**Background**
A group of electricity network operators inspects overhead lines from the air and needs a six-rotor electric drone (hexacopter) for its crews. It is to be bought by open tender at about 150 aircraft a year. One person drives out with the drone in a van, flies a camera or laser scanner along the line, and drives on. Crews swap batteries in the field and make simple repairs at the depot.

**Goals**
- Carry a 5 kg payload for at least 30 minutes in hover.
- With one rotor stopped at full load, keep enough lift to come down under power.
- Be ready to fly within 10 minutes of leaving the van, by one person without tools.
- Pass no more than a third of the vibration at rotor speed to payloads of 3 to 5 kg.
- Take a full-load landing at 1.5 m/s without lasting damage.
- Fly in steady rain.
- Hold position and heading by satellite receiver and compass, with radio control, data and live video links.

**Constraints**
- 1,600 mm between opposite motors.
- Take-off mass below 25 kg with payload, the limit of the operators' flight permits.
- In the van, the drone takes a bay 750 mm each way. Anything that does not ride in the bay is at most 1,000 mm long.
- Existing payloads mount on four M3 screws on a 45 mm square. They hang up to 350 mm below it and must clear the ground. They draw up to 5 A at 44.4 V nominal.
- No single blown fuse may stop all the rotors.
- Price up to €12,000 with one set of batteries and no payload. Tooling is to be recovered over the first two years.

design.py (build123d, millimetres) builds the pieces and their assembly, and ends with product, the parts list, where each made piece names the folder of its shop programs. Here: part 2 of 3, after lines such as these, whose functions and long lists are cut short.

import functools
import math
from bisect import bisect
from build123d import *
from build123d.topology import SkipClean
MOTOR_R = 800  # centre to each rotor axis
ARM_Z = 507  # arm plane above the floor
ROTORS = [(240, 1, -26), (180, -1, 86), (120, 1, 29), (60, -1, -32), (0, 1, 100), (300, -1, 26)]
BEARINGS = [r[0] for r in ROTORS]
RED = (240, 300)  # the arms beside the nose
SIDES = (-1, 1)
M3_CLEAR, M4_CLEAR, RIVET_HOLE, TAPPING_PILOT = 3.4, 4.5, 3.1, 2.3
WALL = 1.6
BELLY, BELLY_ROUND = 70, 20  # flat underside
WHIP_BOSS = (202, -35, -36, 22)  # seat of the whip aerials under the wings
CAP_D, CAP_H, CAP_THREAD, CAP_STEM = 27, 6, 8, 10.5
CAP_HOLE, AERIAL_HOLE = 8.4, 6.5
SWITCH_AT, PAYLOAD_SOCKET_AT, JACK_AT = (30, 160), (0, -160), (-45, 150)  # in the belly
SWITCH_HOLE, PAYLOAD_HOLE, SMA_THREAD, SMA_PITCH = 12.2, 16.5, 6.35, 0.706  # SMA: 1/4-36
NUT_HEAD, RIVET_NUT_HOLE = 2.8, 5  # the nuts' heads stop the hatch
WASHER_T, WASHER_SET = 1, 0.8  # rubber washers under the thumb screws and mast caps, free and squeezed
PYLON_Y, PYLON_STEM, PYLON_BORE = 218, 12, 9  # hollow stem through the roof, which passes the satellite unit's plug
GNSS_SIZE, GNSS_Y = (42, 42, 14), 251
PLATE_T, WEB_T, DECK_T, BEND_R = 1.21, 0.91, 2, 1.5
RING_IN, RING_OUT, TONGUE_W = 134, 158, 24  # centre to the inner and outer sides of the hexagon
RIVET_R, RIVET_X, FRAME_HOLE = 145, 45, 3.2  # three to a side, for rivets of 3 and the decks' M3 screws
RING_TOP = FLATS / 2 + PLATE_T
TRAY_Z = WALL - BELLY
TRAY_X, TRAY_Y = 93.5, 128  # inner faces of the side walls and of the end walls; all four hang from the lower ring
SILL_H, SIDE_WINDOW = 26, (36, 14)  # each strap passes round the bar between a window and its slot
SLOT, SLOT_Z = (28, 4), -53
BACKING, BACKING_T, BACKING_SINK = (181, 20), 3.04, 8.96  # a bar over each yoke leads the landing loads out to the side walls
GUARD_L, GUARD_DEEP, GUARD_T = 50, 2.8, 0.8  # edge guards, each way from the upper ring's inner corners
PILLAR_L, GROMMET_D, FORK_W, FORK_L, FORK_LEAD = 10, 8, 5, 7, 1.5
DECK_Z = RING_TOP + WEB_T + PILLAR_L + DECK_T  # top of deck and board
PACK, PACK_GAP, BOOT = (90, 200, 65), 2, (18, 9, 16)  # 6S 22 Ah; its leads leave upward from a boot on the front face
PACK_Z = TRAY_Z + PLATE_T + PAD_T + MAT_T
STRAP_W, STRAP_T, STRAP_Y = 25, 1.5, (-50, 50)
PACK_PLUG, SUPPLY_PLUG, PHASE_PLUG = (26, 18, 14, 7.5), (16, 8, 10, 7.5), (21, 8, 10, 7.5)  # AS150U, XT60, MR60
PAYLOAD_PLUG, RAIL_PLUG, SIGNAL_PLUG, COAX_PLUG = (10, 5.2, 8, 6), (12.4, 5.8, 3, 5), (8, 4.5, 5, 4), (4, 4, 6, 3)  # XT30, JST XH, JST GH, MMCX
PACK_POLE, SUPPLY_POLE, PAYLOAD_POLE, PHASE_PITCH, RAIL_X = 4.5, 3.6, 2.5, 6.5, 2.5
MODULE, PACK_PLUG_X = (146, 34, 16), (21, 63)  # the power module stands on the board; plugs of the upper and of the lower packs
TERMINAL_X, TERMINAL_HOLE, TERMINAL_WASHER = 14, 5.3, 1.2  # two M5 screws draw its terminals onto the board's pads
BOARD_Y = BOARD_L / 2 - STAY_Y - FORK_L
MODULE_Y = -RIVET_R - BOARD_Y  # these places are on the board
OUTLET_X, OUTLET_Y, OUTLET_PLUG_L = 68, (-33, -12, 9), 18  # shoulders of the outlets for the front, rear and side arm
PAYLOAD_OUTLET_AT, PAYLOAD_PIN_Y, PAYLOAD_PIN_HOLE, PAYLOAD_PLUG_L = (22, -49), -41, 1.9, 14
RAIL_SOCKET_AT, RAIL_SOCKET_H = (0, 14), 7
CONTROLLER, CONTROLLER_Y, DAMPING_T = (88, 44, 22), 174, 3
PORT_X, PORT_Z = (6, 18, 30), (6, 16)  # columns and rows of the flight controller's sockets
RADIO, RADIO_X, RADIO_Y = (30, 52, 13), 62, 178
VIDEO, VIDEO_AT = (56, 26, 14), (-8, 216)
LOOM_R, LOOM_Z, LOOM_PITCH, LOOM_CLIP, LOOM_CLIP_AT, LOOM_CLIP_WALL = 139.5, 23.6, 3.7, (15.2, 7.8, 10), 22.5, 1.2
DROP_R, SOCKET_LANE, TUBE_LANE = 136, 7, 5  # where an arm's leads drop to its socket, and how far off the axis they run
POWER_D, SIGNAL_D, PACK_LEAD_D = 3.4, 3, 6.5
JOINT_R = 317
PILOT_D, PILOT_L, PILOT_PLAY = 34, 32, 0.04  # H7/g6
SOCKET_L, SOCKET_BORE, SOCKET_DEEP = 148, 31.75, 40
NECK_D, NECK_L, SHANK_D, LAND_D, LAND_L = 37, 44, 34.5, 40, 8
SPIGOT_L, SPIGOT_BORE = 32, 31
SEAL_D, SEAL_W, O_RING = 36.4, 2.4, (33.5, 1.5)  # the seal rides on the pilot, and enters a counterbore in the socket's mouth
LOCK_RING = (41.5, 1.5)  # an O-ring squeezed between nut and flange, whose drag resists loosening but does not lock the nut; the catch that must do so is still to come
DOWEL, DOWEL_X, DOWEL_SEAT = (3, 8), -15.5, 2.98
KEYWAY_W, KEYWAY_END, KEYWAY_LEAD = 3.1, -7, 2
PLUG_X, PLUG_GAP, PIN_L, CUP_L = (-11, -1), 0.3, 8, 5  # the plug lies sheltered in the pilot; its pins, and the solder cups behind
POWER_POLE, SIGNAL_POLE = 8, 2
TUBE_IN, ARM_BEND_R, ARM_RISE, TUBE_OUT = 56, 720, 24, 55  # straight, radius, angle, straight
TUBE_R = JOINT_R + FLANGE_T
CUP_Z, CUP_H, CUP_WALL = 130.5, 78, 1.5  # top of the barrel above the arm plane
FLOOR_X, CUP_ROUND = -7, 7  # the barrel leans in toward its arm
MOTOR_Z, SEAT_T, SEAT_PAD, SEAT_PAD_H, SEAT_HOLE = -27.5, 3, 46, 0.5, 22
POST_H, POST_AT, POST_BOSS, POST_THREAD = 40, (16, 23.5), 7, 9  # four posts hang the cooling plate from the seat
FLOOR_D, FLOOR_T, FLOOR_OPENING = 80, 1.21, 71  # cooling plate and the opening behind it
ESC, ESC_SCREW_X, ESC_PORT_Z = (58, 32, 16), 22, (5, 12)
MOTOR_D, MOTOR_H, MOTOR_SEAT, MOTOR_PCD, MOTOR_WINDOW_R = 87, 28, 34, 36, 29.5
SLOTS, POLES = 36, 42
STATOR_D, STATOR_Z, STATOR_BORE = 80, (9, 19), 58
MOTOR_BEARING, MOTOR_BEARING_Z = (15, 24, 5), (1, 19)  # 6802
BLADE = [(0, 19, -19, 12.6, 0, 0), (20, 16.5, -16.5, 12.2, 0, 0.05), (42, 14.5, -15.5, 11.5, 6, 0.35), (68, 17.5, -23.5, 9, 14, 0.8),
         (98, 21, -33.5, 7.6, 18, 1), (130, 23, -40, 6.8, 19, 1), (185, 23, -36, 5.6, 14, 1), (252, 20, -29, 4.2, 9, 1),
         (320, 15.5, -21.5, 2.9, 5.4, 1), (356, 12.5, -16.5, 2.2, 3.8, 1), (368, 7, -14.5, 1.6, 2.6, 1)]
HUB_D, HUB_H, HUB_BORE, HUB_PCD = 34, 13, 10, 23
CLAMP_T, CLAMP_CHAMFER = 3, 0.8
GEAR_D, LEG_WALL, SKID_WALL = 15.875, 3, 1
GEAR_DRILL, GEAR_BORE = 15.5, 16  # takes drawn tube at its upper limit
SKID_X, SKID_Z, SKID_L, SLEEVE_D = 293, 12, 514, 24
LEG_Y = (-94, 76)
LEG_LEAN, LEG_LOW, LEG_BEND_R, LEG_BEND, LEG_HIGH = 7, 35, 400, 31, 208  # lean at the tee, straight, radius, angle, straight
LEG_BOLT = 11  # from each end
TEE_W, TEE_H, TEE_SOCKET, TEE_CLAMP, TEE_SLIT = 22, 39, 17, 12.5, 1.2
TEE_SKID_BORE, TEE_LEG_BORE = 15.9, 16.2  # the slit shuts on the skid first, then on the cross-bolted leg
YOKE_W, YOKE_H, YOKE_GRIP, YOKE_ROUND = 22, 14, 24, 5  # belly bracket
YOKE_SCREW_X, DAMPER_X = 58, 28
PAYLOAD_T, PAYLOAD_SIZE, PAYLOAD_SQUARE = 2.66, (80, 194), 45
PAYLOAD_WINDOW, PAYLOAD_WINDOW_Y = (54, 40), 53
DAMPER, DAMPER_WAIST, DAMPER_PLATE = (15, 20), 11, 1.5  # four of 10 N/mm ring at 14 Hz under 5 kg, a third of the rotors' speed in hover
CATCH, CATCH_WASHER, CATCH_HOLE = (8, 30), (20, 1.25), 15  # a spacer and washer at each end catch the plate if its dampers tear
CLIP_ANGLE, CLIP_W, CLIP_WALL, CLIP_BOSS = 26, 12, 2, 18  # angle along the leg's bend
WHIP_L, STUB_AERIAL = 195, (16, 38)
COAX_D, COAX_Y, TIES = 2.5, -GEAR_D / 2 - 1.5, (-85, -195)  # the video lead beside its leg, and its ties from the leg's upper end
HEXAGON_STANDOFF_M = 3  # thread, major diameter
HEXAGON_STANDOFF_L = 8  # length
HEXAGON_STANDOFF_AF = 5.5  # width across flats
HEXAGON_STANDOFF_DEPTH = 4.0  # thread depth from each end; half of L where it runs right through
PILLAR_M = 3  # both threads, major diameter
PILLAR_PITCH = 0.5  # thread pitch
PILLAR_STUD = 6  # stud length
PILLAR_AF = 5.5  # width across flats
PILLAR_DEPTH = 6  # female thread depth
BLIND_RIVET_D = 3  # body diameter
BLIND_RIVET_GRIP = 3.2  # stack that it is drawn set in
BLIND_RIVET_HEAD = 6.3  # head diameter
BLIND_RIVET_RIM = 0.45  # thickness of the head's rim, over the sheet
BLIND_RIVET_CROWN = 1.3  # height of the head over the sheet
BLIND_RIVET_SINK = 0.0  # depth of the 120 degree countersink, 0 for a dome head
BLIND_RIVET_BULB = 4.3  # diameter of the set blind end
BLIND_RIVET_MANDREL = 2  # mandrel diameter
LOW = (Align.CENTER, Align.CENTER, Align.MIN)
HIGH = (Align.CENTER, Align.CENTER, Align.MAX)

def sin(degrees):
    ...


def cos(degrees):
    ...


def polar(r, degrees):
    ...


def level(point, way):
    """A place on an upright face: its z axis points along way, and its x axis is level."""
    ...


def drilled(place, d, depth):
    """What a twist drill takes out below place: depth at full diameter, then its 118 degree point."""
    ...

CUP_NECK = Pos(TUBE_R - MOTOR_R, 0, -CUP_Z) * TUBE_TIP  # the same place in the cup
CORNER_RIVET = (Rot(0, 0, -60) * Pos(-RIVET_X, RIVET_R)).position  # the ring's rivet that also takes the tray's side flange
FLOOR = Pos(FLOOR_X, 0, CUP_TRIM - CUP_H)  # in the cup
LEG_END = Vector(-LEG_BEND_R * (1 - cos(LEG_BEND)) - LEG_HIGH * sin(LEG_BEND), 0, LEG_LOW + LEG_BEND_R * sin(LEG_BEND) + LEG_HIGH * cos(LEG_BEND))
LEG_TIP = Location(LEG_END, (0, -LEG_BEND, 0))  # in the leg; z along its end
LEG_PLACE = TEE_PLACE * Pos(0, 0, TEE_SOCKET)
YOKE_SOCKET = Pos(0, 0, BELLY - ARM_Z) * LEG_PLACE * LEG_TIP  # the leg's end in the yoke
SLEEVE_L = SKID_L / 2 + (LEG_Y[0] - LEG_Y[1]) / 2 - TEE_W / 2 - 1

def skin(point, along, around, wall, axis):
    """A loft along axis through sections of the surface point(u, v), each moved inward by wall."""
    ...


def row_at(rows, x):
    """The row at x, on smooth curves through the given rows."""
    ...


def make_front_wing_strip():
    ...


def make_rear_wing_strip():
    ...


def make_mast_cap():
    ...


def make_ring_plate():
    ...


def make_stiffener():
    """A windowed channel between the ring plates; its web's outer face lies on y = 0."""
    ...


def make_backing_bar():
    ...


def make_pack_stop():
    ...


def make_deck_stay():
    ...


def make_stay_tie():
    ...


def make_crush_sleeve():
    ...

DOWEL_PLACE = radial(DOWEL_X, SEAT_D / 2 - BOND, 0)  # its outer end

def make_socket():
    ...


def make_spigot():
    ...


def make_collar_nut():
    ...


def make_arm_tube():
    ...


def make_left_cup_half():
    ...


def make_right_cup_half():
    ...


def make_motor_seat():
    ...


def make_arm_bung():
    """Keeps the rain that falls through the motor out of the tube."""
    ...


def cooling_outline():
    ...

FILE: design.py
def make_cooling_plate():
    with BuildPart() as plate:
        extrude(cooling_outline(), FLOOR_T)
    return plate.part


def make_clamp_plate():
    with BuildPart() as plate:
        Cylinder(HUB_D / 2, CLAMP_T, align=LOW)
        chamfer(plate.edges().sort_by(Axis.Z)[-1], CLAMP_CHAMFER)
        Hole(HUB_BORE / 2)
        with PolarLocations(HUB_PCD / 2, 4, 45):
            Hole(M3_CLEAR / 2)
    return plate.part


# ---- Landing gear

def make_leg():
    with BuildPart() as leg:
        with BuildLine(Plane.XZ):
            Line((0, 0), (0, LEG_LOW))
            JernArc((0, LEG_LOW), (0, 1), LEG_BEND_R, LEG_BEND)
            PolarLine((LEG_END.X, LEG_END.Z), LEG_HIGH, LEG_BEND - 90)
        with BuildSketch():
            Circle(GEAR_D / 2)
            Circle(GEAR_D / 2 - LEG_WALL, mode=Mode.SUBTRACT)
        sweep()
        with Locations(Location((0, 0, LEG_BOLT), (0, 90, 0)), LEG_TIP * Location((0, 0, -LEG_BOLT), (90, 0, 0))):
            Cylinder(RIVET_HOLE / 2, 2 * GEAR_D, mode=Mode.SUBTRACT)
    return leg.part


def tee_outline():
    with BuildSketch() as tee:
        Circle(TEE_W / 2)
        Rectangle(TEE_W, TEE_H, align=(Align.CENTER, Align.MIN))
        fillet(tee.vertices().group_by(Axis.Y)[-1], 1.5)
    return tee.sketch


def make_tee():
    """The skid runs along y, the leg along z; two bolts across the slit clamp both."""
    with BuildPart() as tee:
        extrude(Plane.XZ * tee_outline(), TEE_W / 2, both=True)
        Cylinder(TEE_SKID_BORE / 2, TEE_W, rotation=(90, 0, 0), mode=Mode.SUBTRACT)
        with Locations((0, 0, TEE_SOCKET)):
            Cylinder(TEE_LEG_BORE / 2, TEE_H, align=LOW, mode=Mode.SUBTRACT)
        Box(TEE_SLIT, TEE_W, TEE_H, align=LOW, mode=Mode.SUBTRACT)
        with Locations((0, 0, TEE_CLAMP), (0, 0, TEE_SOCKET + LEG_BOLT)):
            Cylinder(M3_CLEAR / 2, TEE_W, rotation=(0, 90, 0), mode=Mode.SUBTRACT)
    return tee.part


def yoke_outline():
    """Seen along y, below the belly: a beam with a barrel for a leg at each end."""
    slope = math.tan(math.radians(LEG_LEAN + LEG_BEND))
    outer, inner = ((YOKE_SOCKET * Pos(s * YOKE_W / 2, 0, -YOKE_GRIP)).position for s in (1, -1))
    half = [(inner.X + (inner.Z + YOKE_H) * slope, -YOKE_H), (inner.X, inner.Z), (outer.X, outer.Z), (outer.X + outer.Z * slope, 0)]
    with BuildSketch() as yoke:
        Polygon(*half, *[(-x, z) for x, z in half[::-1]], align=None)
        fillet([v for v in yoke.vertices() if abs(v.Y + YOKE_H) < 0.01], YOKE_ROUND + 2)
    return yoke.sketch


YOKE_SOCKETS = [Rot(0, 0, turn) * YOKE_SOCKET for turn in (0, 180)]
YOKE_THREADS = [-YOKE_SCREW_X, -DAMPER_X, 0, DAMPER_X, YOKE_SCREW_X]


def make_leg_yoke():
    with BuildPart() as yoke:
        extrude(Plane.XZ * yoke_outline(), YOKE_W / 2, both=True)
        for socket in YOKE_SOCKETS:
            mouth = socket * Location((0, 0, -YOKE_GRIP), (180, 0, 0))
            add(drilled(mouth, GEAR_DRILL, YOKE_GRIP + 1), mode=Mode.SUBTRACT)
            with Locations(mouth):
                CounterSinkHole(GEAR_BORE / 2, GEAR_BORE / 2 + 0.3, YOKE_GRIP + 0.9, counter_sink_angle=90)
            with Locations(socket * Location((0, 0, -LEG_BOLT), (90, 0, 0))):
                Cylinder(RIVET_HOLE / 2, YOKE_W, mode=Mode.SUBTRACT)
        with Locations(*[(x, 0, 0) for x in YOKE_THREADS]):
            Hole(4 / 2)  # M4
    return yoke.part


def make_skid():
    with BuildPart() as skid:
        with BuildSketch():
            Circle(GEAR_D / 2)
            Circle(GEAR_D / 2 - SKID_WALL, mode=Mode.SUBTRACT)
        extrude(amount=SKID_L)
    return skid.part


def make_skid_sleeve():
    with BuildPart() as sleeve:
        with BuildSketch():
            Circle(SLEEVE_D / 2)
            Circle(GEAR_D / 2, mode=Mode.SUBTRACT)
        extrude(amount=SLEEVE_L)
    return sleeve.part


def payload_outline():
    with BuildSketch() as plate:
        RectangleRounded(*PAYLOAD_SIZE, 10)
        with GridLocations(2 * DAMPER_X, LEG_Y[1] - LEG_Y[0], 2, 2):
            Circle(M4_CLEAR / 2, mode=Mode.SUBTRACT)
        with GridLocations(0, LEG_Y[1] - LEG_Y[0], 1, 2):
            Circle(CATCH_HOLE / 2, mode=Mode.SUBTRACT)
        with GridLocations(PAYLOAD_SQUARE, PAYLOAD_SQUARE, 2, 2):  # gimbal mount: holes 45, M3
            Circle(M3_CLEAR / 2, mode=Mode.SUBTRACT)
        Circle(15, mode=Mode.SUBTRACT)
        with GridLocations(0, 2 * PAYLOAD_WINDOW_Y, 1, 2):
            RectangleRounded(*PAYLOAD_WINDOW, 10, mode=Mode.SUBTRACT)
    return plate.sketch


def make_payload_plate():
    with BuildPart() as plate:
        extrude(payload_outline(), PAYLOAD_T)
    return plate.part


def make_aerial_clip():
    """A saddle, bonded to a leg. The leg runs along z; the video aerial stands on its +x side."""
    bore = GEAR_D / 2 + 0.1
    with BuildPart() as clip:
        with BuildSketch():
            Circle(bore + CLIP_WALL)
            Rectangle(CLIP_BOSS, CLIP_W, align=(Align.MIN, Align.CENTER))
            Circle(bore, mode=Mode.SUBTRACT)
            split(bisect_by=Plane.YZ)
        extrude(amount=CLIP_W / 2, both=True)
        with Locations(Location((CLIP_BOSS, 0, 0), (0, 90, 0))):
            Hole(AERIAL_HOLE / 2, 7)
    return clip.part


# ---- Bought units

def windows(radius, width, angle):
    """Four curved slots about the centre, which leave four spokes on the diagonals."""
    with BuildSketch() as slots:
        for bearing in range(0, 360, 90):
            SlotArc(Edge.make_three_point_arc(*[polar(radius, bearing + k * angle / 2) for k in (-1, 0, 1)]), width)
    return slots.sketch


def make_motor_base():
    _, outside, width = MOTOR_BEARING
    with BuildPart() as base:
        Cylinder(36, 4, align=LOW)
        extrude(windows(MOTOR_WINDOW_R, 10, 45), 4, mode=Mode.SUBTRACT)
        Cylinder(MOTOR_PCD / 2 + 5, 7, align=LOW)
        Cylinder(outside / 2 + 3, MOTOR_BEARING_Z[1] + width, align=LOW)  # bearing tube
        with BuildSketch(Plane.XY.offset(STATOR_Z[0])):  # spoked carrier of the stator
            Circle(STATOR_BORE / 2)
            Circle(STATOR_BORE / 2 - 1.5, mode=Mode.SUBTRACT)
            with PolarLocations(21, 6):
                Rectangle(14, 3)
        extrude(amount=STATOR_Z[1] - STATOR_Z[0])
        Hole(outside / 2 - 1.5)
        with Locations((0, 0, MOTOR_BEARING_Z[0] + width), (0, 0, MOTOR_BEARING_Z[1] + width + 1)):
            Cylinder(outside / 2, width + 1, align=HIGH, mode=Mode.SUBTRACT)
        with PolarLocations(MOTOR_PCD / 2, 4, 45):
            Cylinder(4 / 2, 6, align=LOW, mode=Mode.SUBTRACT)
    return base.part


def stator_outline():
    with BuildSketch() as lamination:
        Circle(STATOR_D / 2)
        Circle(STATOR_D / 2 - 1, mode=Mode.SUBTRACT)
        with PolarLocations(STATOR_D / 2, SLOTS, 180 / SLOTS):
            Rectangle(4, 1.6, mode=Mode.SUBTRACT)
        with PolarLocations(STATOR_D / 2 - 5, SLOTS):
            Rectangle(9, 2.4)
        Circle(STATOR_BORE / 2 + 2.5)
        Circle(STATOR_BORE / 2, mode=Mode.SUBTRACT)
    return lamination.sketch


def make_motor_stator():
    with BuildPart() as stator:
        extrude(Pos(0, 0, STATOR_Z[0]) * stator_outline(), STATOR_Z[1] - STATOR_Z[0])
    return stator.part


def make_motor_windings():
    height = STATOR_Z[1] - STATOR_Z[0]
    with BuildPart() as windings:
        with Locations((0, 0, sum(STATOR_Z) / 2)), PolarLocations(STATOR_D / 2 - 4.8, SLOTS):
            Box(6.8, 5.2, height + 6)
            Box(6.8, 2.4, height, mode=Mode.SUBTRACT)
        with Locations((0, 0, STATOR_Z[0] - 3.5)):  # ring of phase links
            Cylinder(33, 2, align=LOW)
            Cylinder(29, 2, align=LOW, mode=Mode.SUBTRACT)
    return windings.part


def make_motor_bell():
    bore, _, width = MOTOR_BEARING
    with BuildPart() as bell:
        with BuildSketch(Plane.XZ):
            Polygon((0, MOTOR_BEARING_Z[0]), (bore / 2, MOTOR_BEARING_Z[0]), (bore / 2, MOTOR_BEARING_Z[1] + width), (bore / 2 + 1.2, MOTOR_BEARING_Z[1] + width),
                    (bore / 2 + 1.2, MOTOR_H - 2.5), (MOTOR_D / 2 - 1.2, MOTOR_H - 2.5), (MOTOR_D / 2 - 1.2, 5), (MOTOR_D / 2, 5), (MOTOR_D / 2, MOTOR_H - 1.5),
                    (MOTOR_D / 2 - 1.5, MOTOR_H), (HUB_D / 2 + 2, MOTOR_H), (HUB_D / 2 - 1, MOTOR_SEAT), (HUB_BORE / 2 - 0.03, MOTOR_SEAT),
                    (HUB_BORE / 2 - 0.03, MOTOR_SEAT + 7), (HUB_BORE / 2 - 0.8, MOTOR_SEAT + 8), (0, MOTOR_SEAT + 8), align=None)
        revolve(axis=Axis.Z)
        with BuildSketch(Plane.XY.offset(MOTOR_H)), PolarLocations(33.5, SLOTS):  # cooling slots
            SlotOverall(11, 2.8)
        extrude(amount=-3, mode=Mode.SUBTRACT)
        with Locations((0, 0, MOTOR_SEAT)), PolarLocations(HUB_PCD / 2, 4, 45):
            Hole(3 / 2, 7.5)
    return bell.part


def make_motor_magnets():
    with BuildPart() as magnets:
        with BuildSketch(Plane.XY.offset(STATOR_Z[0] - 1)):
            Circle(MOTOR_D / 2 - 1.2)
            Circle(STATOR_D / 2 + 0.4, mode=Mode.SUBTRACT)
            with PolarLocations(STATOR_D / 2 + 0.4, POLES):
                Rectangle(3, 1, mode=Mode.SUBTRACT)
        extrude(amount=STATOR_Z[1] - STATOR_Z[0] + 2)
    return magnets.part


def tube(outside, bore, length):
    with BuildPart() as part:
        Cylinder(outside / 2, length, align=LOW)
        Hole(bore / 2)
    return part.part


def make_motor_outer_ring():
    return tube(MOTOR_BEARING[1], 18, MOTOR_BEARING[2])


def make_motor_inner_ring():
    return tube(17.9, MOTOR_BEARING[0], MOTOR_BEARING[2])


def make_motor_retainer():
    with BuildPart() as retainer:
        with Locations((0, 0, MOTOR_BEARING_Z[0])):
            Cylinder(17.6 / 2, 2, align=HIGH)
        chamfer(retainer.edges().sort_by(Axis.Z)[0], 0.8)
    return retainer.part


def make_propeller(hand):
    """Blades along x; hand is +1 for anticlockwise, seen from above."""
    rows = [(-r, -trail, -lead, thick, -rise, -foil) for r, lead, trail, thick, rise, foil in BLADE[:0:-1]] + BLADE

    def point(u, v):
        x, lead, trail, thick, rise, foil = row_at(rows, BLADE[-1][0] * sin(126 * u - 63) / sin(63))
        chord, along, across = lead - trail, sin(360 * v), -cos(360 * v)
        y = (lead + trail) / 2 + chord / 2 * along
        return Vector(x, y * hand, HUB_H / 2 + thick / 2 * across * (1 + 0.55 * foil * along) + rise * y / chord + 0.045 * chord * (foil * across) ** 2)

    with BuildPart() as propeller:
        add(skin(point, 44, 16, 0, Vector(1, 0, 0)))
        Cylinder(HUB_D / 2 + 0.5, HUB_H, align=LOW)
        Cylinder(HUB_BORE / 2, 3 * HUB_H, mode=Mode.SUBTRACT)
        with PolarLocations(HUB_PCD / 2, 4, 45):
            Cylinder(3.2 / 2, 3 * HUB_H, mode=Mode.SUBTRACT)
    return propeller.part


def nose(size, grow=0):
    """A plug's nose in section. Two corners are cut off, so that it fits one way only; a square size stands for a round plug."""
    with BuildSketch() as section:
        if size[0] == size[1]:
            Circle(size[0] / 2 - 0.8 + grow)
        else:
            Rectangle(size[0] - 2, size[1] - 2)
            chamfer(section.vertices().group_by(Axis.X)[0], size[1] / 6)
            if grow:
                offset(amount=grow, kind=Kind.INTERSECTION)
    return section.sketch


def case(size, corner=3, ports=()):
    """A unit's case, standing on z = 0, with a socket for each place and plug of ports."""
    holes = [place * nose(plug_size) for place, plug_size in ports]
    with BuildPart() as part:
        Box(*size, align=LOW)
        fillet(part.edges().filter_by(Axis.Z), corner)
        chamfer(part.faces().sort_by(Axis.Z)[-1].edges(), min(0.8, corner / 2))
        for hole, (place, plug_size) in zip(holes, ports):
            extrude(hole, plug_size[3] + 0.3, dir=-place.z_axis.direction, mode=Mode.SUBTRACT)
    return part.part


def plug(size):
    """Its shoulder lies on z = 0, and its sprung nose below."""
    body, tip = case(size[:3], min(size[1] / 4, 2)), nose(size, 0.006 if size[0] == size[1] else 0.02)
    with BuildPart() as part:
        add(body)
        extrude(tip, size[3], dir=(0, 0, -1))
    return part.part


def shroud(size, height):
    """The other half of a plug pair, with its mouth on z = 0 and its body below."""
    body = case((*size[:2], height), min(size[1] / 4, 2), [(Pos(0, 0, height), size)])
    with BuildPart() as part, Locations((0, 0, -height)):
        add(body)
    return part.part


FRONT, BACK, LEFT, RIGHT = (0, -1, 0), (0, 1, 0), (-1, 0, 0), (1, 0, 0)
ESC_PORTS = {"supply": (level((0, ESC[1] / 2, ESC_PORT_Z[0]), BACK), SUPPLY_PLUG), "signal": (level((0, ESC[1] / 2, ESC_PORT_Z[1]), BACK), SIGNAL_PLUG),
             "phases": (level((0, -ESC[1] / 2, ESC_PORT_Z[0]), FRONT), PHASE_PLUG)}
PACK_PORTS = [Location((s * x, 0, MODULE[2]), (0, 0, 90)) for x in PACK_PLUG_X[::-1] for s in SIDES]
SENSOR_PORT = level((-MODULE[0] / 2, 0, 4.5), LEFT)
# The flight controller's sockets by side, column and row of its front face, where one stays free for service, and by name on the others
CONTROLLER_PORTS = {**{(s, column, row): level((s * x, -CONTROLLER[1] / 2, z), FRONT) for s in SIDES for column, x in enumerate(PORT_X) for row, z in enumerate(PORT_Z)},
                    "satellite": level((-CONTROLLER[0] / 2, 2, PORT_Z[1]), LEFT), "switch": level((CONTROLLER[0] / 2, 12, PORT_Z[1]), RIGHT),
                    "video": level((36, CONTROLLER[1] / 2, PORT_Z[0]), BACK)}
RADIO_PORT, RADIO_COAX = level((0, -RADIO[1] / 2, RADIO[2] / 2), FRONT), Pos(0, -18, RADIO[2])
VIDEO_PORTS = [level((VIDEO[0] / 2, y, VIDEO[2] / 2), RIGHT) for y in (-4.5, 4.5)]  # 12 V
VIDEO_COAX = level((-VIDEO[0] / 2, 0, VIDEO[2] / 2), LEFT)


def make_speed_controller():
    body = case(ESC, ports=list(ESC_PORTS.values()))
    with BuildPart() as esc:
        add(body)
        with Locations((0, 0, ESC[2])), GridLocations(0, 5, 1, 4):
            Box(44, 2.5, 3, align=HIGH, mode=Mode.SUBTRACT)  # cooling ribs
        with Locations(*[(s * ESC_SCREW_X, 0) for s in SIDES]):
            Cylinder(3 / 2, 6, align=LOW, mode=Mode.SUBTRACT)
    return esc.part


PLUG_POLES = [*[(0, s * POWER_POLE, 4) for s in SIDES], *[(s * SIGNAL_POLE, 0, 1.5) for s in SIDES]]  # y, z, diameter: minus, plus, signal, signal ground


def make_arm_plug():
    """A lug on its side lies in the end of the keyway, which clocks it and sets its depth."""
    front, back = PLUG_X
    with BuildPart() as insert:
        with BuildSketch(Plane.YZ.offset(front)):
            Circle(SPIGOT_BORE / 2 - 0.05)
        extrude(amount=back - front)
        with BuildSketch(Plane.XZ) as lug:
            with Locations((front, 0)):
                Rectangle(KEYWAY_END - front, DOWEL[0], align=(Align.MIN, Align.CENTER))
            fillet(lug.vertices().group_by(Axis.X)[-1], DOWEL[0] / 2 - 0.02)
        extrude(amount=0.3 - PILOT_D / 2)
        for y, z, d in PLUG_POLES:  # round-nosed pins in front, solder cups behind
            with Locations(Location((front - PIN_L + d / 2, y, z), (0, 90, 0))):
                Sphere(d / 2)
                Cylinder(d / 2, PIN_L - d / 2 + back - front + CUP_L, align=LOW)
    return insert.part


def make_arm_receptacle():
    """Its nose reaches into the pilot, and the dowel clocks it. Each contact floats by 0.4 behind a funnel."""
    front = PLUG_X[0] - PLUG_GAP
    with BuildPart() as receptacle:
        with BuildSketch():
            Polygon((-SOCKET_DEEP, 0), (front, 0), (front, SPIGOT_BORE / 2 - 1.2), (front - 1, SPIGOT_BORE / 2 - 0.2), (-PILOT_L - 1, SPIGOT_BORE / 2 - 0.2),
                    (-PILOT_L - 1, PILOT_D / 2 - 0.05), (-SOCKET_DEEP, PILOT_D / 2 - 0.05), align=None)
        revolve(axis=Axis.X)
        for y, z, d in PLUG_POLES:
            with Locations(Location((-SOCKET_DEEP, y, z), (0, 90, 0))):
                Cylinder(d / 2, CUP_L, align=HIGH)
            with Locations(Location((front, y, z), (0, 90, 0))):
                CounterSinkHole(d / 2 + 0.02, d / 2 + 0.8, PIN_L + 1, counter_sink_angle=90)
        with Locations(DOWEL_PLACE):
            Cylinder(DOWEL[0] / 2 + 0.03, DOWEL[1] + 0.5, align=HIGH, mode=Mode.SUBTRACT)
    return receptacle.part


def make_socket_bush():
    """Rounds the socket's inner end for the leads; its flange bears on z = 0."""
    with BuildPart() as bush:
        Cylinder(SHANK_D / 2, 1.5, align=LOW)
        Cylinder(SOCKET_BORE / 2 + 0.02, 3, align=HIGH)
        Hole(SOCKET_BORE / 2 - 1.5)
        fillet(bush.faces().sort_by(Axis.Z)[-1].inner_wires()[0].edges(), 1.2)
    return bush.part


def make_battery_pack():
    with BuildPart() as pack:
        Box(*PACK, align=LOW)
        fillet(pack.edges(), 5)
        with Locations((0, -PACK[1] / 2, BOOT[2])):
            Box(BOOT[0], BOOT[1], BOOT[2] - 5, align=(Align.CENTER, Align.MAX, Align.MAX))
    return pack.part


def make_battery_strap():
    """Over the packs, with an eye through the slot in each side wall of the tray."""
    side, top, sill = PACK[0] + PACK_GAP / 2, PACK_Z + 2 * PACK[2], TRAY_Z + SILL_H
    slot = SLOT_Z + SLOT[1] / 2
    with BuildPart() as strap:
        with BuildSketch(Plane.XZ) as section:
            with Locations((0, slot - STRAP_T)):
                Rectangle(2 * (side + STRAP_T), top - slot + 2 * STRAP_T, align=(Align.CENTER, Align.MIN))
                Rectangle(2 * side, top - slot + STRAP_T, align=(Align.CENTER, Align.MIN), mode=Mode.SUBTRACT)
            for row, r in zip(section.vertices().group_by(Axis.Y)[-2:], (5, 5 + STRAP_T)):
                fillet(row, r)
            with Locations(*[(s * (TRAY_X + PLATE_T / 2), (slot + sill) / 2) for s in SIDES]):
                RectangleRounded(PLATE_T + 2 * STRAP_T, sill - slot + 2 * STRAP_T, STRAP_T - 0.3)
                Rectangle(PLATE_T, sill - slot, mode=Mode.SUBTRACT)
        extrude(amount=STRAP_W / 2, both=True)
        with Locations((side / 2, 0, top + STRAP_T)):
            Box(22, STRAP_W + 6, 3, align=LOW)  # buckle
    return strap.part


def make_power_module():
    body = case(MODULE, ports=[*[(place, PACK_PLUG) for place in PACK_PORTS], (SENSOR_PORT, SIGNAL_PLUG)])
    with BuildPart() as module:
        add(body)
        with GridLocations(2 * RIVET_X, 0, 2, 1):
            Hole(M3_CLEAR / 2)
        with GridLocations(2 * TERMINAL_X, 0, 2, 1):
            Cylinder(5 / 2, 6.5, align=LOW, mode=Mode.SUBTRACT)  # M5
    return module.part


def make_edge_guard():
    """A strip of U section, whose lips spring onto an inner corner of the ring; the corner lies on +x."""
    corner = Vector(RING_IN / cos(30), 0, PLATE_T / 2)
    ends = [corner + Vector(polar(GUARD_L, s * 120)) for s in SIDES]
    with BuildPart() as guard:
        with BuildLine():
            FilletPolyline(ends[0], corner, ends[1], radius=10)
        with BuildSketch(Plane(ends[0], polar(1, -30), polar(-1, 60))):
            with Locations((-GUARD_T, 0)):
                Rectangle(GUARD_DEEP + GUARD_T, PLATE_T + 2 * GUARD_T, align=(Align.MIN, Align.CENTER))
            Rectangle(GUARD_DEEP, PLATE_T - 0.4, align=(Align.MIN, Align.CENTER), mode=Mode.SUBTRACT)
        sweep()
    return guard.part


def make_loom_clip():
    """It stands on z = 0, and the loom runs along y."""
    width, height, length = LOOM_CLIP
    with BuildPart() as clip:
        with BuildSketch(Plane.XZ):
            with Locations((0, LOOM_Z + LOOM_PITCH / 2 - RING_TOP)):
                RectangleRounded(width + 2 * LOOM_CLIP_WALL, height + 2 * LOOM_CLIP_WALL, 2)
                with Locations((0, -height / 2)):
                    Rectangle(width, LOOM_Z + LOOM_PITCH / 2 - RING_TOP - height / 2, align=(Align.CENTER, Align.MAX))
                RectangleRounded(width, height, 1, mode=Mode.SUBTRACT)
        extrude(amount=length / 2, both=True)
    return clip.part


def make_deck_grommet():
    flange = PILLAR_L - HEXAGON_STANDOFF_L
    with BuildPart() as grommet:
        Cylinder(GROMMET_D / 2, 2 * flange + DECK_T, align=LOW)
        with Locations((0, 0, flange)):
            Cylinder(GROMMET_D / 2, DECK_T, align=LOW, mode=Mode.SUBTRACT)
            Cylinder(FORK_W / 2, DECK_T, align=LOW)
        Hole(3 / 2)
    return grommet.part


def make_whip_aerial():
    """It screws onto a jack from outside, and its skirt hides the jack's nut. The boss's face lies on z = 0."""
    with BuildPart() as whip:
        with BuildSketch(Plane.XZ):
            Polygon((0, -10), (0, -WHIP_L), (2.5, -WHIP_L), (3.5, 2 - WHIP_L), (4, -125), (6.5, -112), (6.5, -1.3), (5.8, -0.5), (5, -0.5), (5, -4.5),
                    (SMA_THREAD / 2, -4.5), (SMA_THREAD / 2, -10), align=None)
        revolve(axis=Axis.Z)
    return whip.part


def make_video_aerial():
    with BuildPart() as aerial:
        Cylinder(STUB_AERIAL[0] / 2, STUB_AERIAL[1], align=LOW)
        fillet(aerial.edges().sort_by(Axis.Z)[-1], 2)
        Cylinder(AERIAL_HOLE / 2 - 0.08, 6.5, align=HIGH)
    return aerial.part


def make_arming_switch():
    with BuildPart() as switch:
        Cylinder(7, 1.5, align=LOW)
        chamfer(switch.edges().sort_by(Axis.Z)[-1], 0.8)
        Cylinder(4.5, 1.8, align=LOW)
        Cylinder(6, 12, align=HIGH)
        Cylinder(5, 18, align=HIGH)
        with GridLocations(5, 0, 2, 1):
            Box(0.5, 2.2, 23, align=HIGH)
    return switch.part


def make_payload_socket():
    """GX16, with its contacts sunk in the insert, as they are live."""
    with BuildPart() as socket:
        Cylinder(9.5, 2, align=HIGH)
        Cylinder(7, 6.5, align=HIGH)
        Cylinder(8, 10, align=LOW)
        with Locations((0, 0, 10)):
            Hole(6.6, 8.5)
        Cylinder(5.5, 9, align=LOW)
        with Locations((0, 0, 9)), Locations((0, 0), *[polar(3.6, 360 * k / 7) for k in range(7)]):
            Hole(0.7, 6)
    return socket.part


def make_aerial_jack():
    """SMA bulkhead jack; its thread points along +z through the skin, whose outer face lies on z = 0."""
    with BuildPart() as jack:
        with BuildSketch(Plane.XY.offset(-WALL)):
            RegularPolygon(4, 6, major_radius=False)
        extrude(amount=-2)
        with Locations((0, 0, -WALL)):
            Cylinder(SMA_THREAD / 2, 11, align=LOW)
            Cylinder(2.2, 12, align=HIGH)
    return jack.part


def make_aerial_plug():
    with BuildPart() as plug:
        with BuildSketch():
            RegularPolygon(4, 6, major_radius=False)
        extrude(amount=8)
        Cylinder(2.2, 17, align=LOW)
        Cylinder(SMA_THREAD / 2, 5.5, align=LOW, mode=Mode.SUBTRACT)
    return plug.part


def make_cable_tie():
    """Round a leg, which runs along z, and the lead beside it."""
    def loop(grow):
        leg, wire = GEAR_D / 2 + grow, COAX_D / 2 + 0.15 + grow
        angle = math.degrees(math.asin((leg - wire) / COAX_Y))
        with BuildSketch() as section:
            Circle(leg)
            with Locations((0, COAX_Y)):
                Circle(wire)
            (a, b), (c, d) = polar(leg, angle), polar(wire, angle)
            Polygon((a, b), (-a, b), (-c, COAX_Y + d), (c, COAX_Y + d), align=None)
        return section.sketch

    band = loop(1) - loop(0)
    with BuildPart() as tie:
        extrude(band, 1.25, both=True)
        with Locations((0, GEAR_D / 2 + 2.2)):
            Box(4.5, 3.8, 4.5)
    return tie.part


def make_end_plug():
    bore = GEAR_D / 2 - SKID_WALL
    with BuildPart() as plug:
        Cone(8, 4.5, 10, align=LOW)
        fillet(plug.edges().sort_by(Axis.Z)[-1], 3)
        Cylinder(bore - 1.2, 11, align=HIGH)
        with Locations(*[(0, 0, -2.4 * k) for k in range(1, 5)]):
            Cylinder(bore + 0.02, 0.9, align=LOW)
        Cylinder(bore - 2.4, 11, align=HIGH, mode=Mode.SUBTRACT)
    return plug.part


# ---- Standard parts


def make_damper_stud_plate():
    with BuildPart() as plate:
        Cylinder(DAMPER[0] / 2 - 0.3, DAMPER_PLATE, align=LOW)
        Cylinder(4 / 2, 10, align=HIGH)
        chamfer(plate.faces().sort_by(Axis.Z)[0].edges(), 0.5)
    return plate.part


def make_damper_nut_plate():
    """A closed bush, riveted in the plate and buried in the rubber, takes the screw."""
    with BuildPart() as plate, Locations((0, 0, DAMPER[1])):
        Cylinder(DAMPER[0] / 2 - 0.3, DAMPER_PLATE, align=HIGH)
        Cylinder(3.1, 5, align=HIGH)
        Cylinder(4 / 2, 4, align=HIGH, mode=Mode.SUBTRACT)
    return plate.part


def make_damper_rubber():
    (d, h), t = DAMPER, DAMPER_PLATE
    with BuildPart() as rubber:
        with BuildSketch(Plane.XZ):
            with BuildLine():
                Polyline((d / 2, h - t), (3.12, h - t), (3.12, h - 5.02), (0, h - 5.02), (0, t), (d / 2, t))
                ThreePointArc((d / 2, t), (DAMPER_WAIST / 2, h / 2), (d / 2, h - t))
            make_face()
        revolve(axis=Axis.Z)
    return rubber.part


def make_hexagon_standoff_standoff():
    up = (Align.CENTER, Align.CENTER, Align.MIN)
    with BuildPart() as standoff:
        Cylinder(0.59 * HEXAGON_STANDOFF_AF, HEXAGON_STANDOFF_L, align=up)
        chamfer(standoff.edges().filter_by(GeomType.CIRCLE), 0.08 * HEXAGON_STANDOFF_AF)  # turned ends, which cut the hexagon's corners
        with BuildSketch():
            RegularPolygon(HEXAGON_STANDOFF_AF / 2, 6, major_radius=False, rotation=30)
        extrude(amount=HEXAGON_STANDOFF_L, mode=Mode.INTERSECT)
        with Locations((0, 0, 0), (0, 0, HEXAGON_STANDOFF_L - HEXAGON_STANDOFF_DEPTH)):
            Cylinder(HEXAGON_STANDOFF_M / 2, HEXAGON_STANDOFF_DEPTH, align=up, mode=Mode.SUBTRACT)  # threads, at their major diameter
    return standoff.part

def make_pillar_standoff():
    up, down = (Align.CENTER, Align.CENTER, Align.MIN), (Align.CENTER, Align.CENTER, Align.MAX)
    with BuildPart() as standoff:
        Cylinder(0.59 * PILLAR_AF, PILLAR_L, align=up)
        chamfer(standoff.edges().filter_by(GeomType.CIRCLE), 0.08 * PILLAR_AF)  # turned ends, which cut the hexagon's corners
        with BuildSketch():
            RegularPolygon(PILLAR_AF / 2, 6, major_radius=False, rotation=30)
        extrude(amount=PILLAR_L, mode=Mode.INTERSECT)
        with Locations((0, 0, PILLAR_L)):
            Cylinder(PILLAR_M / 2, PILLAR_DEPTH, align=down, mode=Mode.SUBTRACT)  # female thread, at its major diameter
        Cylinder(PILLAR_M / 2 - 0.65 * PILLAR_PITCH, 1.5 * PILLAR_PITCH, align=down)  # undercut
        with Locations((0, 0, -1.5 * PILLAR_PITCH)):
            Cylinder(PILLAR_M / 2, PILLAR_STUD - 1.5 * PILLAR_PITCH, align=down)  # stud
        chamfer(standoff.edges().group_by(Axis.Z)[0], 0.6 * PILLAR_PITCH)
    return standoff.part


def make_blind_rivet_body():
    bore, back = BLIND_RIVET_MANDREL / 2, -BLIND_RIVET_GRIP
    with BuildPart() as body:
        with BuildSketch(Plane.XZ):
            with BuildLine():
                Polyline((BLIND_RIVET_HEAD / 2, BLIND_RIVET_RIM), (BLIND_RIVET_HEAD / 2, 0), (BLIND_RIVET_D / 2, -BLIND_RIVET_SINK), (BLIND_RIVET_D / 2, back))
                Spline((BLIND_RIVET_D / 2, back), (BLIND_RIVET_BULB / 2, back - 0.4 * BLIND_RIVET_D), (0.54 * BLIND_RIVET_D, back - BLIND_RIVET_D), tangents=((1, 0), (-0.2, -1)))  # swollen by the mandrel
                Polyline((0.54 * BLIND_RIVET_D, back - BLIND_RIVET_D), (bore, back - BLIND_RIVET_D), (bore, BLIND_RIVET_CROWN))
                ThreePointArc((bore, BLIND_RIVET_CROWN), (0.32 * BLIND_RIVET_HEAD, BLIND_RIVET_RIM + 0.72 * (BLIND_RIVET_CROWN - BLIND_RIVET_RIM)), (BLIND_RIVET_HEAD / 2, BLIND_RIVET_RIM))
            make_face()
        revolve(axis=Axis.Z)
    return body.part


def make_blind_rivet_mandrel():
    top, tail = 0.3 * BLIND_RIVET_CROWN, -BLIND_RIVET_GRIP - BLIND_RIVET_D
    with BuildPart() as mandrel:
        with Locations((0, 0, (top + tail) / 2)):
            Cylinder(BLIND_RIVET_MANDREL / 2, top - tail)  # broken off inside the head
        with Locations((0, 0, tail - 0.2 * BLIND_RIVET_D)):
            Cylinder(0.46 * BLIND_RIVET_D, 0.4 * BLIND_RIVET_D)
        fillet(mandrel.edges().group_by(Axis.Z)[0], 0.25 * BLIND_RIVET_D)
    return mandrel.part


def button_screw(d, length):
    """ISO 7380."""
    head_r, height, key = {3: (2.85, 1.65, 2), 4: (3.8, 2.2, 2.5), 5: (4.75, 2.75, 3)}[d]
    with BuildPart() as screw:
        with BuildSketch(Plane.XZ):
            with BuildLine():
                Polyline((0.4 * head_r, height), (0, height), (0, -length), (0.38 * d, -length), (d / 2, 0.12 * d - length), (d / 2, 0), (head_r, 0), (head_r, 0.15 * height))
                RadiusArc((head_r, 0.15 * height), (0.4 * head_r, height), -1.2 * d)
            make_face()
        revolve(axis=Axis.Z)
        with BuildSketch(Plane.XY.offset(height)):
            RegularPolygon(key / 2, 6, major_radius=False)
        extrude(amount=-0.6 * height, mode=Mode.SUBTRACT)
    return screw.part


def cap_screw(d, length):
    """ISO 4762."""
    head_r, key = {3: (2.75, 2.5), 4: (3.5, 3)}[d]
    with BuildPart() as screw:
        Cylinder(head_r, d, align=LOW)
        Cylinder(d / 2, length, align=HIGH)
        chamfer([screw.edges().sort_by(Axis.Z)[k] for k in (0, -1)], 0.1 * d)
        with BuildSketch(Plane.XY.offset(d)):
            RegularPolygon(key / 2, 6, major_radius=False)
        extrude(amount=-0.55 * d, mode=Mode.SUBTRACT)
    return screw.part


def make_yoke_screw():
    """ISO 10642, M4 x 16."""
    d, length, head_r, key = 4, 16, BACKING_SINK / 2, 2.5
    with BuildPart() as screw:
        with BuildSketch(Plane.XZ):
            Polygon((0, 0), (0, -length), (0.4 * d, -length), (d / 2, 0.1 * d - length), (d / 2, d / 2 - head_r), (head_r, 0), align=None)
        revolve(axis=Axis.Z)
        with BuildSketch():
            RegularPolygon(key / 2, 6, major_radius=False)
        extrude(amount=-0.4 * d, mode=Mode.SUBTRACT)
    return screw.part


def make_motor_post():
    """M3, tapped at the top, with a stud below z = 0."""
    with BuildPart() as post:
        with BuildSketch():
            RegularPolygon(PILLAR_AF / 2, 6, major_radius=False)
        extrude(amount=POST_H)
        Cylinder(3 / 2, PILLAR_STUD, align=HIGH)
        chamfer(post.faces().sort_by(Axis.Z)[0].edges(), 0.3)
        with Locations((0, 0, POST_H)):
            Hole(3 / 2, POST_THREAD)
    return post.part


def tapping_screw(length):
    with BuildPart() as screw:
        with BuildSketch(Plane.XZ):
            Polygon((0, -length), (0.3, -length), (1.45, 2.3 - length), (1.45, 0), (2.75, 0), (2.75, 1.4), (1.8, 2.4), (0, 2.4), align=None)
        revolve(axis=Axis.Z)
        with Locations((0, 0, 2.4)), PolarLocations(0, 2, angular_range=180):
            Box(2.8, 0.7, 1.3, align=HIGH, mode=Mode.SUBTRACT)
    return screw.part


def hex_nut(d, flats, height, collar=0):
    """With collar, a nylon-insert nut."""
    with BuildPart() as nut:
        with BuildSketch():
            RegularPolygon(flats / 2, 6, major_radius=False)
        extrude(amount=height)
        if collar:
            Cylinder(0.47 * flats, height + collar, align=LOW)
        Hole(d / 2)
    return nut.part


def rivet(grip):
    """A solid rivet of 3, as set."""
    with BuildPart() as part:
        with BuildSketch(Plane.XZ):
            with BuildLine():
                RadiusArc((0, 1.8), (2.63, 0), 2.82)
                Polyline((2.63, 0), (1.5, 0), (1.5, -grip), (2.63, -grip))
                RadiusArc((2.63, -grip), (0, -grip - 1.8), 2.82)
                Line((0, -grip - 1.8), (0, 1.8))
            make_face()
        revolve(axis=Axis.Z)
    return part.part


def make_thumb_screw():
    with BuildPart() as screw:
        with Locations((0, 0, 7.5)):
            Cylinder(6, 2.5, align=HIGH)
            with PolarLocations(6, 34):
                Box(0.6, 0.6, 2.5, rotation=(0, 0, 45), align=HIGH, mode=Mode.SUBTRACT)
        Cylinder(3, 5, align=LOW)
        Cylinder(1.5, 10, align=HIGH)
    return screw.part


def make_rivet_nut():
    with BuildPart() as nut:
        Cylinder(4, NUT_HEAD, align=LOW)
        Cylinder(RIVET_NUT_HOLE / 2, 8.2, align=HIGH)
        Hole(1.5)
    return nut.part


def make_dowel():
    with BuildPart() as pin:
        Cylinder(DOWEL[0] / 2, DOWEL[1], align=LOW)
        chamfer(pin.edges().filter_by(GeomType.CIRCLE), 0.25)
    return pin.part


def o_ring(inside, cord):
    with BuildPart() as ring:
        Torus((inside + cord) / 2, cord / 2)
    return ring.part


# ---- Cable ways

def lead(d, finish, corners):
    """A cable through corners of the product, each rounded to a little over three diameters."""
    corners = [Vector(c) for c in corners]
    ways = [(b - a).normalized() for a, b in zip(corners, corners[1:])]
    through = [(corners[0], ways[0])]
    for corner, before, after in zip(corners[1:], ways, ways[1:]):
        reach = max(3.1 * d * math.tan(math.radians(before.get_angle(after)) / 2), 2)
        through += [(corner - before * reach, before), (corner + after * reach, after)]
    through.append((corners[-1], ways[-1]))
    through = [p for p, q in zip(through, through[1:]) if (q[0] - p[0]).length > 1] + through[-1:]
    return {"d": d, "finish": finish, "through": [["airframe", [round(c, 2) for c in p], [round(c, 4) for c in way]] for p, way in through]}


def at(place, *points):
    return [(place * Pos(p)).position for p in points]


BODY = Pos(0, 0, ARM_Z)
ARMS = [BODY * Rot(0, 0, b) for b in BEARINGS]
JOINTS = [arm * Pos(JOINT_R, 0, 0) for arm in ARMS]
COUPLINGS = [joint * Rot(0 if spin > 0 else 180, 0, 0) for joint, (_, spin, _) in zip(JOINTS, ROTORS)]
TUBES = [arm * Pos(TUBE_R, 0, 0) for arm in ARMS]
CUPS = [arm * Pos(MOTOR_R, 0, CUP_Z) for arm in ARMS]
MOTORS = [cup * Pos(0, 0, MOTOR_Z) for cup in CUPS]
BELLS = [motor * Rot(0, 0, angle - bearing) for motor, (bearing, _, angle) in zip(MOTORS, ROTORS)]
GEAR_SIDES = [Pos(0, y, 0) * Rot(0, 0, turn) for y in LEG_Y for turn in (0, 180)]  # front +x, front -x, rear +x, rear -x
CLIP = GEAR_SIDES[3] * LEG_PLACE * Location((-LEG_BEND_R, 0, LEG_LOW), (0, -CLIP_ANGLE, 0)) * Pos(LEG_BEND_R, 0, 0)
AERIAL_LEG, JACK = GEAR_SIDES[3] * LEG_PLACE * LEG_TIP, BODY * Pos(*JACK_AT, -BELLY) * Rot(180, 0, 0)
WHIP_JACKS = [BODY * Pos(s * WHIP_BOSS[0], *WHIP_BOSS[1:3]) * Rot(180, 0, 0) for s in SIDES]
PACKS = [(s * (PACK[0] + PACK_GAP) / 2, 0, PACK_Z + layer * PACK[2]) for layer in (0, 1) for s in SIDES]
BOARD_TOP = BODY * Pos(0, BOARD_Y, DECK_Z)
POWER_MODULE, RAIL_SOCKET = BOARD_TOP * Pos(0, MODULE_Y), BOARD_TOP * Pos(*RAIL_SOCKET_AT, RAIL_SOCKET_H)
FLIGHT_CONTROLLER, TRANSMITTER = BODY * Pos(0, CONTROLLER_Y, DECK_Z + DAMPING_T), BODY * Pos(*VIDEO_AT, DECK_Z)
RADIOS = [BODY * Pos(s * RADIO_X, RADIO_Y, DECK_Z) for s in SIDES]
ARM_SIDES = [round(math.copysign(1, cos(b))) for b in BEARINGS]
ARM_RANKS = [(0, 2, 1)[1 + round(sin(b))] for b in BEARINGS]  # front, rear, side
# The outlets face outward, with their bodies inward of their shoulders
OUTLETS = [BOARD_TOP * level((s * OUTLET_X, OUTLET_Y[rank], SUPPLY_PLUG[1] / 2), (-s, 0, 0)) for s, rank in zip(ARM_SIDES, ARM_RANKS)]
PAYLOAD_OUTLET = BOARD_TOP * level((*PAYLOAD_OUTLET_AT, PAYLOAD_PLUG[1] / 2), BACK)
POLE_COLOURS = {-1: "black rubber", 1: "red rubber"}


def tail(place, size, x=0):
    """Where a lead leaves the plug that sits at place."""
    return at(place, (x, 0, size[2]))


def beside(side, *points):
    """Points that are given for the body's right side, on either side."""
    return at(BODY, *[(side * x, y, z) for x, y, z in points])


def lane(bearing, column, row, along, z=None):
    """A point of the right loom, on the ring's side at that bearing; along runs toward the tail."""
    return tuple((Rot(0, 0, bearing) * Pos(LOOM_R + column * LOOM_PITCH, along, z or LOOM_Z + row * LOOM_PITCH)).position)


def loom(column, row, front=-36, rear=36):
    """A lane through all four clips of the right side, from nose to tail."""
    return [lane(-30, column, row, front), lane(30, column, row, -(LOOM_R + column * LOOM_PITCH) * math.tan(math.radians(30))), lane(30, column, row, rear)]


def to_controller(side, port, column):
    """From a lane's rear end up to a socket in the flight controller's front face; port is its column and row."""
    x, z, y = PORT_X[port[0]], DECK_Z + DAMPING_T + PORT_Z[port[1]], 129.5 + 4 * port[0]
    return [*beside(side, ((LOOM_R + column * LOOM_PITCH - y * sin(30)) / cos(30), y, z), (x, y, z)), *tail(FLIGHT_CONTROLLER * CONTROLLER_PORTS[side, *port], SIGNAL_PLUG)]


def inboard_cables(k):
    """From the board and the flight controller to one socket. Plus and minus run side by side, so that their fields cancel at the compass."""
    arm, s, rank, spin = ARMS[k], ARM_SIDES[k], ARM_RANKS[k], ROTORS[k][1]
    back = JOINT_R - SOCKET_DEEP - CUP_L

    def drop(r, y, top, z, pole):
        return at(arm, (r, y, top), (r, y, z), (back - 45, y, z), (back - 10, 0, pole), (back, 0, pole))

    cables = []
    for p in SIDES:
        up, y, z = p * spin, BOARD_Y + OUTLET_Y[rank] + p * s * SUPPLY_POLE, DECK_Z + SUPPLY_PLUG[1] / 2
        row, x = (1 - up) // 2, (99, 106.5, 99)[rank] - p * s * LOOM_PITCH / 2
        way = [[(x, -190, 47), (x, -121 + p * s * LOOM_PITCH / 2, 49 - p * s * LOOM_PITCH / 2)],
               [(x, -140, z), *loom(1, row, rear=50)],
               [(x, -140, z), lane(-30, 0, row, -36), lane(-30, 0, row, 50)]][rank]
        cables.append(lead(POWER_D, POLE_COLOURS[p], [*beside(s, (OUTLET_X + OUTLET_PLUG_L, y, z), (x, y, z), *way),
                                                      *drop(DROP_R + up * LOOM_PITCH / 2, -s * SOCKET_LANE, way[-1][2], up * LOOM_PITCH / 2, up * POWER_POLE)]))
    port_z = DECK_Z + DAMPING_T + PORT_Z[0]
    way = [[*beside(s, *loom(2, 0, front=-50)), *to_controller(s, (1, 0), 2)],
           [*beside(s, (PORT_X[0], 121, port_z)), *tail(FLIGHT_CONTROLLER * CONTROLLER_PORTS[s, 0, 0], SIGNAL_PLUG)],
           [*beside(s, lane(30, 0, 1, -50), lane(30, 0, 1, 36)), *to_controller(s, (0, 1), 0)]][rank]
    cables.append(lead(SIGNAL_D, "white plastic", [*way[::-1], *drop(DROP_R, s * SOCKET_LANE, way[0].Z - ARM_Z, 0, 0)]))
    return cables


def outboard_cables(k):
    """From an arm's plug to its speed controller, and on to the motor. Each lead makes a loop in the cup, so that the controller lowers out to be unplugged."""
    cup, esc, spin = CUPS[k], CUPS[k] * FLOOR, ROTORS[k][1]
    bend = [(f, TUBES[k] * Location((TUBE_IN, 0, ARM_BEND_R), (0, -ARM_RISE * f, 0)) * Pos(0, 0, -ARM_BEND_R)) for f in (0, 0.25, 0.5, 0.75, 1)]
    cables = []
    for p, d, finish, port in ((-1, POWER_D, POLE_COLOURS[-1], "supply"), (0, SIGNAL_D, "white plastic", "signal"), (1, POWER_D, POLE_COLOURS[1], "supply")):
        (place, size), x, y = ESC_PORTS[port], -p * SUPPLY_POLE, p * TUBE_LANE
        cables.append(lead(d, finish, [*at(JOINTS[k], (PLUG_X[1] + CUP_L, 0, p * spin * POWER_POLE)), *[at(b, (0, y * sin(90 * f), y * spin * cos(90 * f)))[0] for f, b in bend],
                                       *at(cup * CUP_NECK, (-10, y, 0)), *at(cup, (-34, y, -35)),
                                       *at(esc, (x, y, 32), (x, 38.5, 32), (x, 38.5, place.position.Z), (x, place.position.Y + size[2], place.position.Z))]))
    place, size = ESC_PORTS["phases"]
    for p, colour in ((-1, "red"), (0, "black"), (1, "yellow")):
        x, y, z = p * PHASE_PITCH, -8 * p, place.position.Z
        cables.append(lead(3, f"{colour} rubber", [*tail(esc * place, size, x), *at(esc, (x, -36, z), (x, -36, 25), (x, y, 25), (MOTOR_WINDOW_R - FLOOR_X, y, 25)),
                                                   *at(MOTORS[k], (MOTOR_WINDOW_R, y, STATOR_Z[0] - 3.5))]))
    return cables


def body_cables():
    def controller(name, x=0):
        return tail(FLIGHT_CONTROLLER * CONTROLLER_PORTS[name], SIGNAL_PLUG, x)

    low, high, side_z = *(DECK_Z + DAMPING_T + z for z in PORT_Z), DECK_Z + VIDEO[2] / 2
    bilge, (px, py), socket_back = -42, PAYLOAD_SOCKET_AT, TRAY_Z + 6.5
    ways = []
    for (x, _, z), port in zip(PACKS, PACK_PORTS):
        y, top = -PACK[1] / 2 - BOOT[1] / 2, DECK_Z + MODULE[2] + PACK_PLUG[2] / 2
        for p in SIDES:
            u = port.position.X + p * PACK_POLE
            past = [(u, y, -4)] if z == PACK_Z else []  # the upper pack's boot
            ways.append((PACK_LEAD_D, POLE_COLOURS[p], at(BODY, (x + p * PACK_POLE, y, z + BOOT[2]), *past, (u, y, top), (u, PACK_PLUG[0] / 2 - RIVET_R, top))))
    # Along the right loom: 5 V to the flight controller, 12 V to the video transmitter
    y = BOARD_Y + RAIL_SOCKET_AT[1]
    ways.append((SIGNAL_D, "red plastic", [*tail(RAIL_SOCKET, RAIL_PLUG, RAIL_X), *beside(1, (RAIL_X, y, 52.5), (108, y + 4, 52.5), (113, -135, 40), *loom(2, 1)), *to_controller(1, (1, 1), 2)]))
    ways.append((SIGNAL_D, "yellow plastic", [*tail(RAIL_SOCKET, RAIL_PLUG, -RAIL_X), *beside(1, (-RAIL_X, y, 56), (60, y - 3, 56), (112, y, 50), (117, -135, 37), *loom(3, 0), (92, 142, side_z),
                                                                                       (89, VIDEO_AT[1] + VIDEO_PORTS[1].position.Y, side_z)), *tail(TRANSMITTER * VIDEO_PORTS[1], SIGNAL_PLUG)]))
    # Along the left loom: the power module's 5 V and sensors
    ways.append((SIGNAL_D, "grey plastic", [*tail(POWER_MODULE * SENSOR_PORT, SIGNAL_PLUG), *beside(-1, (83, -RIVET_R, DECK_Z + SENSOR_PORT.position.Z), (93, -RIVET_R, 41), (114, -RIVET_R, 41), *loom(2, 1)), *to_controller(-1, (1, 1), 2)]))
    ways.append((SIGNAL_D, "black plastic", [*beside(-1, (px, py + 3, socket_back), (px, py + 3, bilge), (70, -200, bilge), (70, -200, 26), (120, -160, 26), *loom(3, 0)), *to_controller(-1, (2, 1), 3)]))
    for p, radio, jack in zip(SIDES, RADIOS, WHIP_JACKS):
        x, z = PAYLOAD_OUTLET_AT[0] - p * PAYLOAD_POLE, DECK_Z + PAYLOAD_PLUG[1] / 2
        ways.append((1.8, POLE_COLOURS[p], at(BODY, (x, BOARD_Y + PAYLOAD_OUTLET_AT[1] - PAYLOAD_PLUG_L, z), (x, -256, z), (x, -256, bilge), (px - 3 * p, py - 2, bilge), (px - 3 * p, py - 2, socket_back))))
        u, v = SWITCH_AT[0] + 2.5 * p, SWITCH_AT[1]
        ways.append((1.4, POLE_COLOURS[p], [*controller("switch", p), *at(BODY, (62, 186 + p, high), (84, 204 + p, high), (84, 204 + p, p - 33), (u, v, p - 33), (u, v, 23 - BELLY))]))
        ways.append((2.5, "grey plastic", [*controller((p, 2, 0)), *beside(p, (PORT_X[2], 138, low), (RADIO_X, 138, DECK_Z + RADIO[2] / 2)), *tail(radio * RADIO_PORT, SIGNAL_PLUG)]))
        ways.append((COAX_D, "black plastic", [*tail(radio * RADIO_COAX, COAX_PLUG), *at(radio * RADIO_COAX, (0, 0, 14.5)),
                                               *beside(p, lane(30, 3, 1, 77, 60), lane(30, 3, 1, 34), lane(30, 3, 1, -100), (*WHIP_BOSS[:2], 12)), *at(jack, (0, 0, -WALL - 12))]))
    ways.append((3, "black plastic", [*at(BODY, (0, GNSS_Y - GNSS_SIZE[1] / 2, 143), (0, PYLON_Y, 143), (0, PYLON_Y, high), (-74, 212, high), (-74, 176, high)), *controller("satellite")]))
    ways.append((2.5, "grey plastic", [*controller("video"), *at(BODY, (36, VIDEO_AT[1] + VIDEO_PORTS[0].position.Y, low)), *tail(TRANSMITTER * VIDEO_PORTS[0], SIGNAL_PLUG)]))
    ways.append((COAX_D, "black plastic", [*tail(TRANSMITTER * VIDEO_COAX, COAX_PLUG), *at(BODY, (-84, VIDEO_AT[1], side_z), (-84, VIDEO_AT[1], bilge), (*JACK_AT, bilge)), *at(JACK, (0, 0, -WALL - 12))]))
    ways.append((COAX_D, "black plastic", [*at(JACK, (0, 0, 21.5), (0, 0, 36)), *at(AERIAL_LEG, (0, COAX_Y - 6, -45), (0, COAX_Y, -70), (0, COAX_Y, -LEG_HIGH)),
                                           *at(CLIP, (8, -18, 14), (CLIP_BOSS + 6, -20, 0), (CLIP_BOSS + 6, -STUB_AERIAL[0] / 2, 0))]))
    return [lead(*way) for way in ways]


if __name__ == "__main__":
    socket, spigot, collar, dowel, seal, lock_ring = make_socket(), make_spigot(), make_collar_nut(), make_dowel(), o_ring(*O_RING), o_ring(*LOCK_RING)
    stay, crush_sleeve, cable_tie, hatch_washer, cap_washer = make_deck_stay(), make_crush_sleeve(), make_cable_tie(), tube(7, 3, WASHER_T), tube(14, CAP_THREAD, WASHER_T)
    receptacle, arm_plug, arm_tube, left_half, right_half = make_arm_receptacle(), make_arm_plug(), make_arm_tube(), make_left_cup_half(), make_right_cup_half()
    seat, bung, cooling, esc, clamp = make_motor_seat(), make_arm_bung(), make_cooling_plate(), make_speed_controller(), make_clamp_plate()
    front_strip, rear_strip, stop, tie, guard, loom_clip = make_front_wing_strip(), make_rear_wing_strip(), make_pack_stop(), make_stay_tie(), make_edge_guard(), make_loom_clip()
    bush, grommet, jack, jack_nut = make_socket_bush(), make_deck_grommet(), make_aerial_jack(), hex_nut(SMA_THREAD, 8, 2)
    supply_plug, phase_plug, signal_plug, coax_plug, outlet_plug = plug(SUPPLY_PLUG), plug(PHASE_PLUG), plug(SIGNAL_PLUG), plug(COAX_PLUG), shroud(SUPPLY_PLUG, OUTLET_PLUG_L)
    radio = case(RADIO, ports=[(RADIO_PORT, SIGNAL_PLUG), (RADIO_COAX, COAX_PLUG)])
    base, stator, windings, bell, magnets = make_motor_base(), make_motor_stator(), make_motor_windings(), make_motor_bell(), make_motor_magnets()
    outer_ring, inner_ring, retainer, ccw, cw = make_motor_outer_ring(), make_motor_inner_ring(), make_motor_retainer(), make_propeller(1), make_propeller(-1)
    ring, stiffener, pack, pack_plug, strap = make_ring_plate(), make_stiffener(), make_battery_pack(), plug(PACK_PLUG), make_battery_strap()
    leg, tee, yoke, skid, sleeve, end_plug = make_leg(), make_tee(), make_leg_yoke(), make_skid(), make_skid_sleeve(), make_end_plug()
    mast_cap, whip, thumb_screw, rivet_nut = make_mast_cap(), make_whip_aerial(), make_thumb_screw(), make_rivet_nut()
    damper_stud, damper_rubber, damper_nut = make_damper_stud_plate(), make_damper_rubber(), make_damper_nut_plate()
    post, pillar, backing, blind_rivet, mandrel = make_motor_post(), make_pillar_standoff(), make_backing_bar(), make_blind_rivet_body(), make_blind_rivet_mandrel()
    yoke_screw, catch_spacer, catch_washer, terminal_washer = make_yoke_screw(), tube(CATCH[0], 4.3, CATCH[1]), tube(CATCH_WASHER[0], 4.3, CATCH_WASHER[1]), tube(11, 5.3, TERMINAL_WASHER)
    m3x4, m3x5, m3x6, m3x10, m3x22 = (button_screw(3, length) for length in (4, 5, 6, 10, 22))
    m4x6, m4x40, m4x45, m5x8 = (button_screw(*size) for size in ((4, 6), (4, 40), (4, 45), (5, 8)))
    m3x28, m4x8, tapping = cap_screw(3, 28), cap_screw(4, 8), tapping_screw(9.5)
    nut3, plain_nut3, nut4, nut8, standoff = hex_nut(3, 5.5, 2.4, 1.6), hex_nut(3, 5.5, 2.4), hex_nut(4, 7, 3.2, 1.8), hex_nut(CAP_THREAD, 13, 6.8), make_hexagon_standoff_standoff()
    grips = [round(WEB_T + PLATE_T + more, 2) for more in (0, PLATE_T, PLATE_T + WEB_T)]
    web_rivet, tray_rivet, stay_rivet = (rivet(grip) for grip in grips)

    flip, to_x, to_y = Rot(180, 0, 0), Rot(0, 90, 0), Rot(-90, 0, 0)
    white, red = ([k for k, b in enumerate(BEARINGS) if (b in RED) == wanted] for wanted in (False, True))
    sides, ends = ([BODY * Rot(0, 0, turn) for turn in turns] for turns in ((60, 120, 240, 300), (0, 180)))  # of the hexagon
    side_rivets = [side * Pos(k * RIVET_X, RIVET_R, 0) for side in sides for k in (-1, 0, 1)]
    corner_rivets = [p for p in side_rivets if abs(abs(p.position.X) - CORNER_RIVET.X) < 0.1]
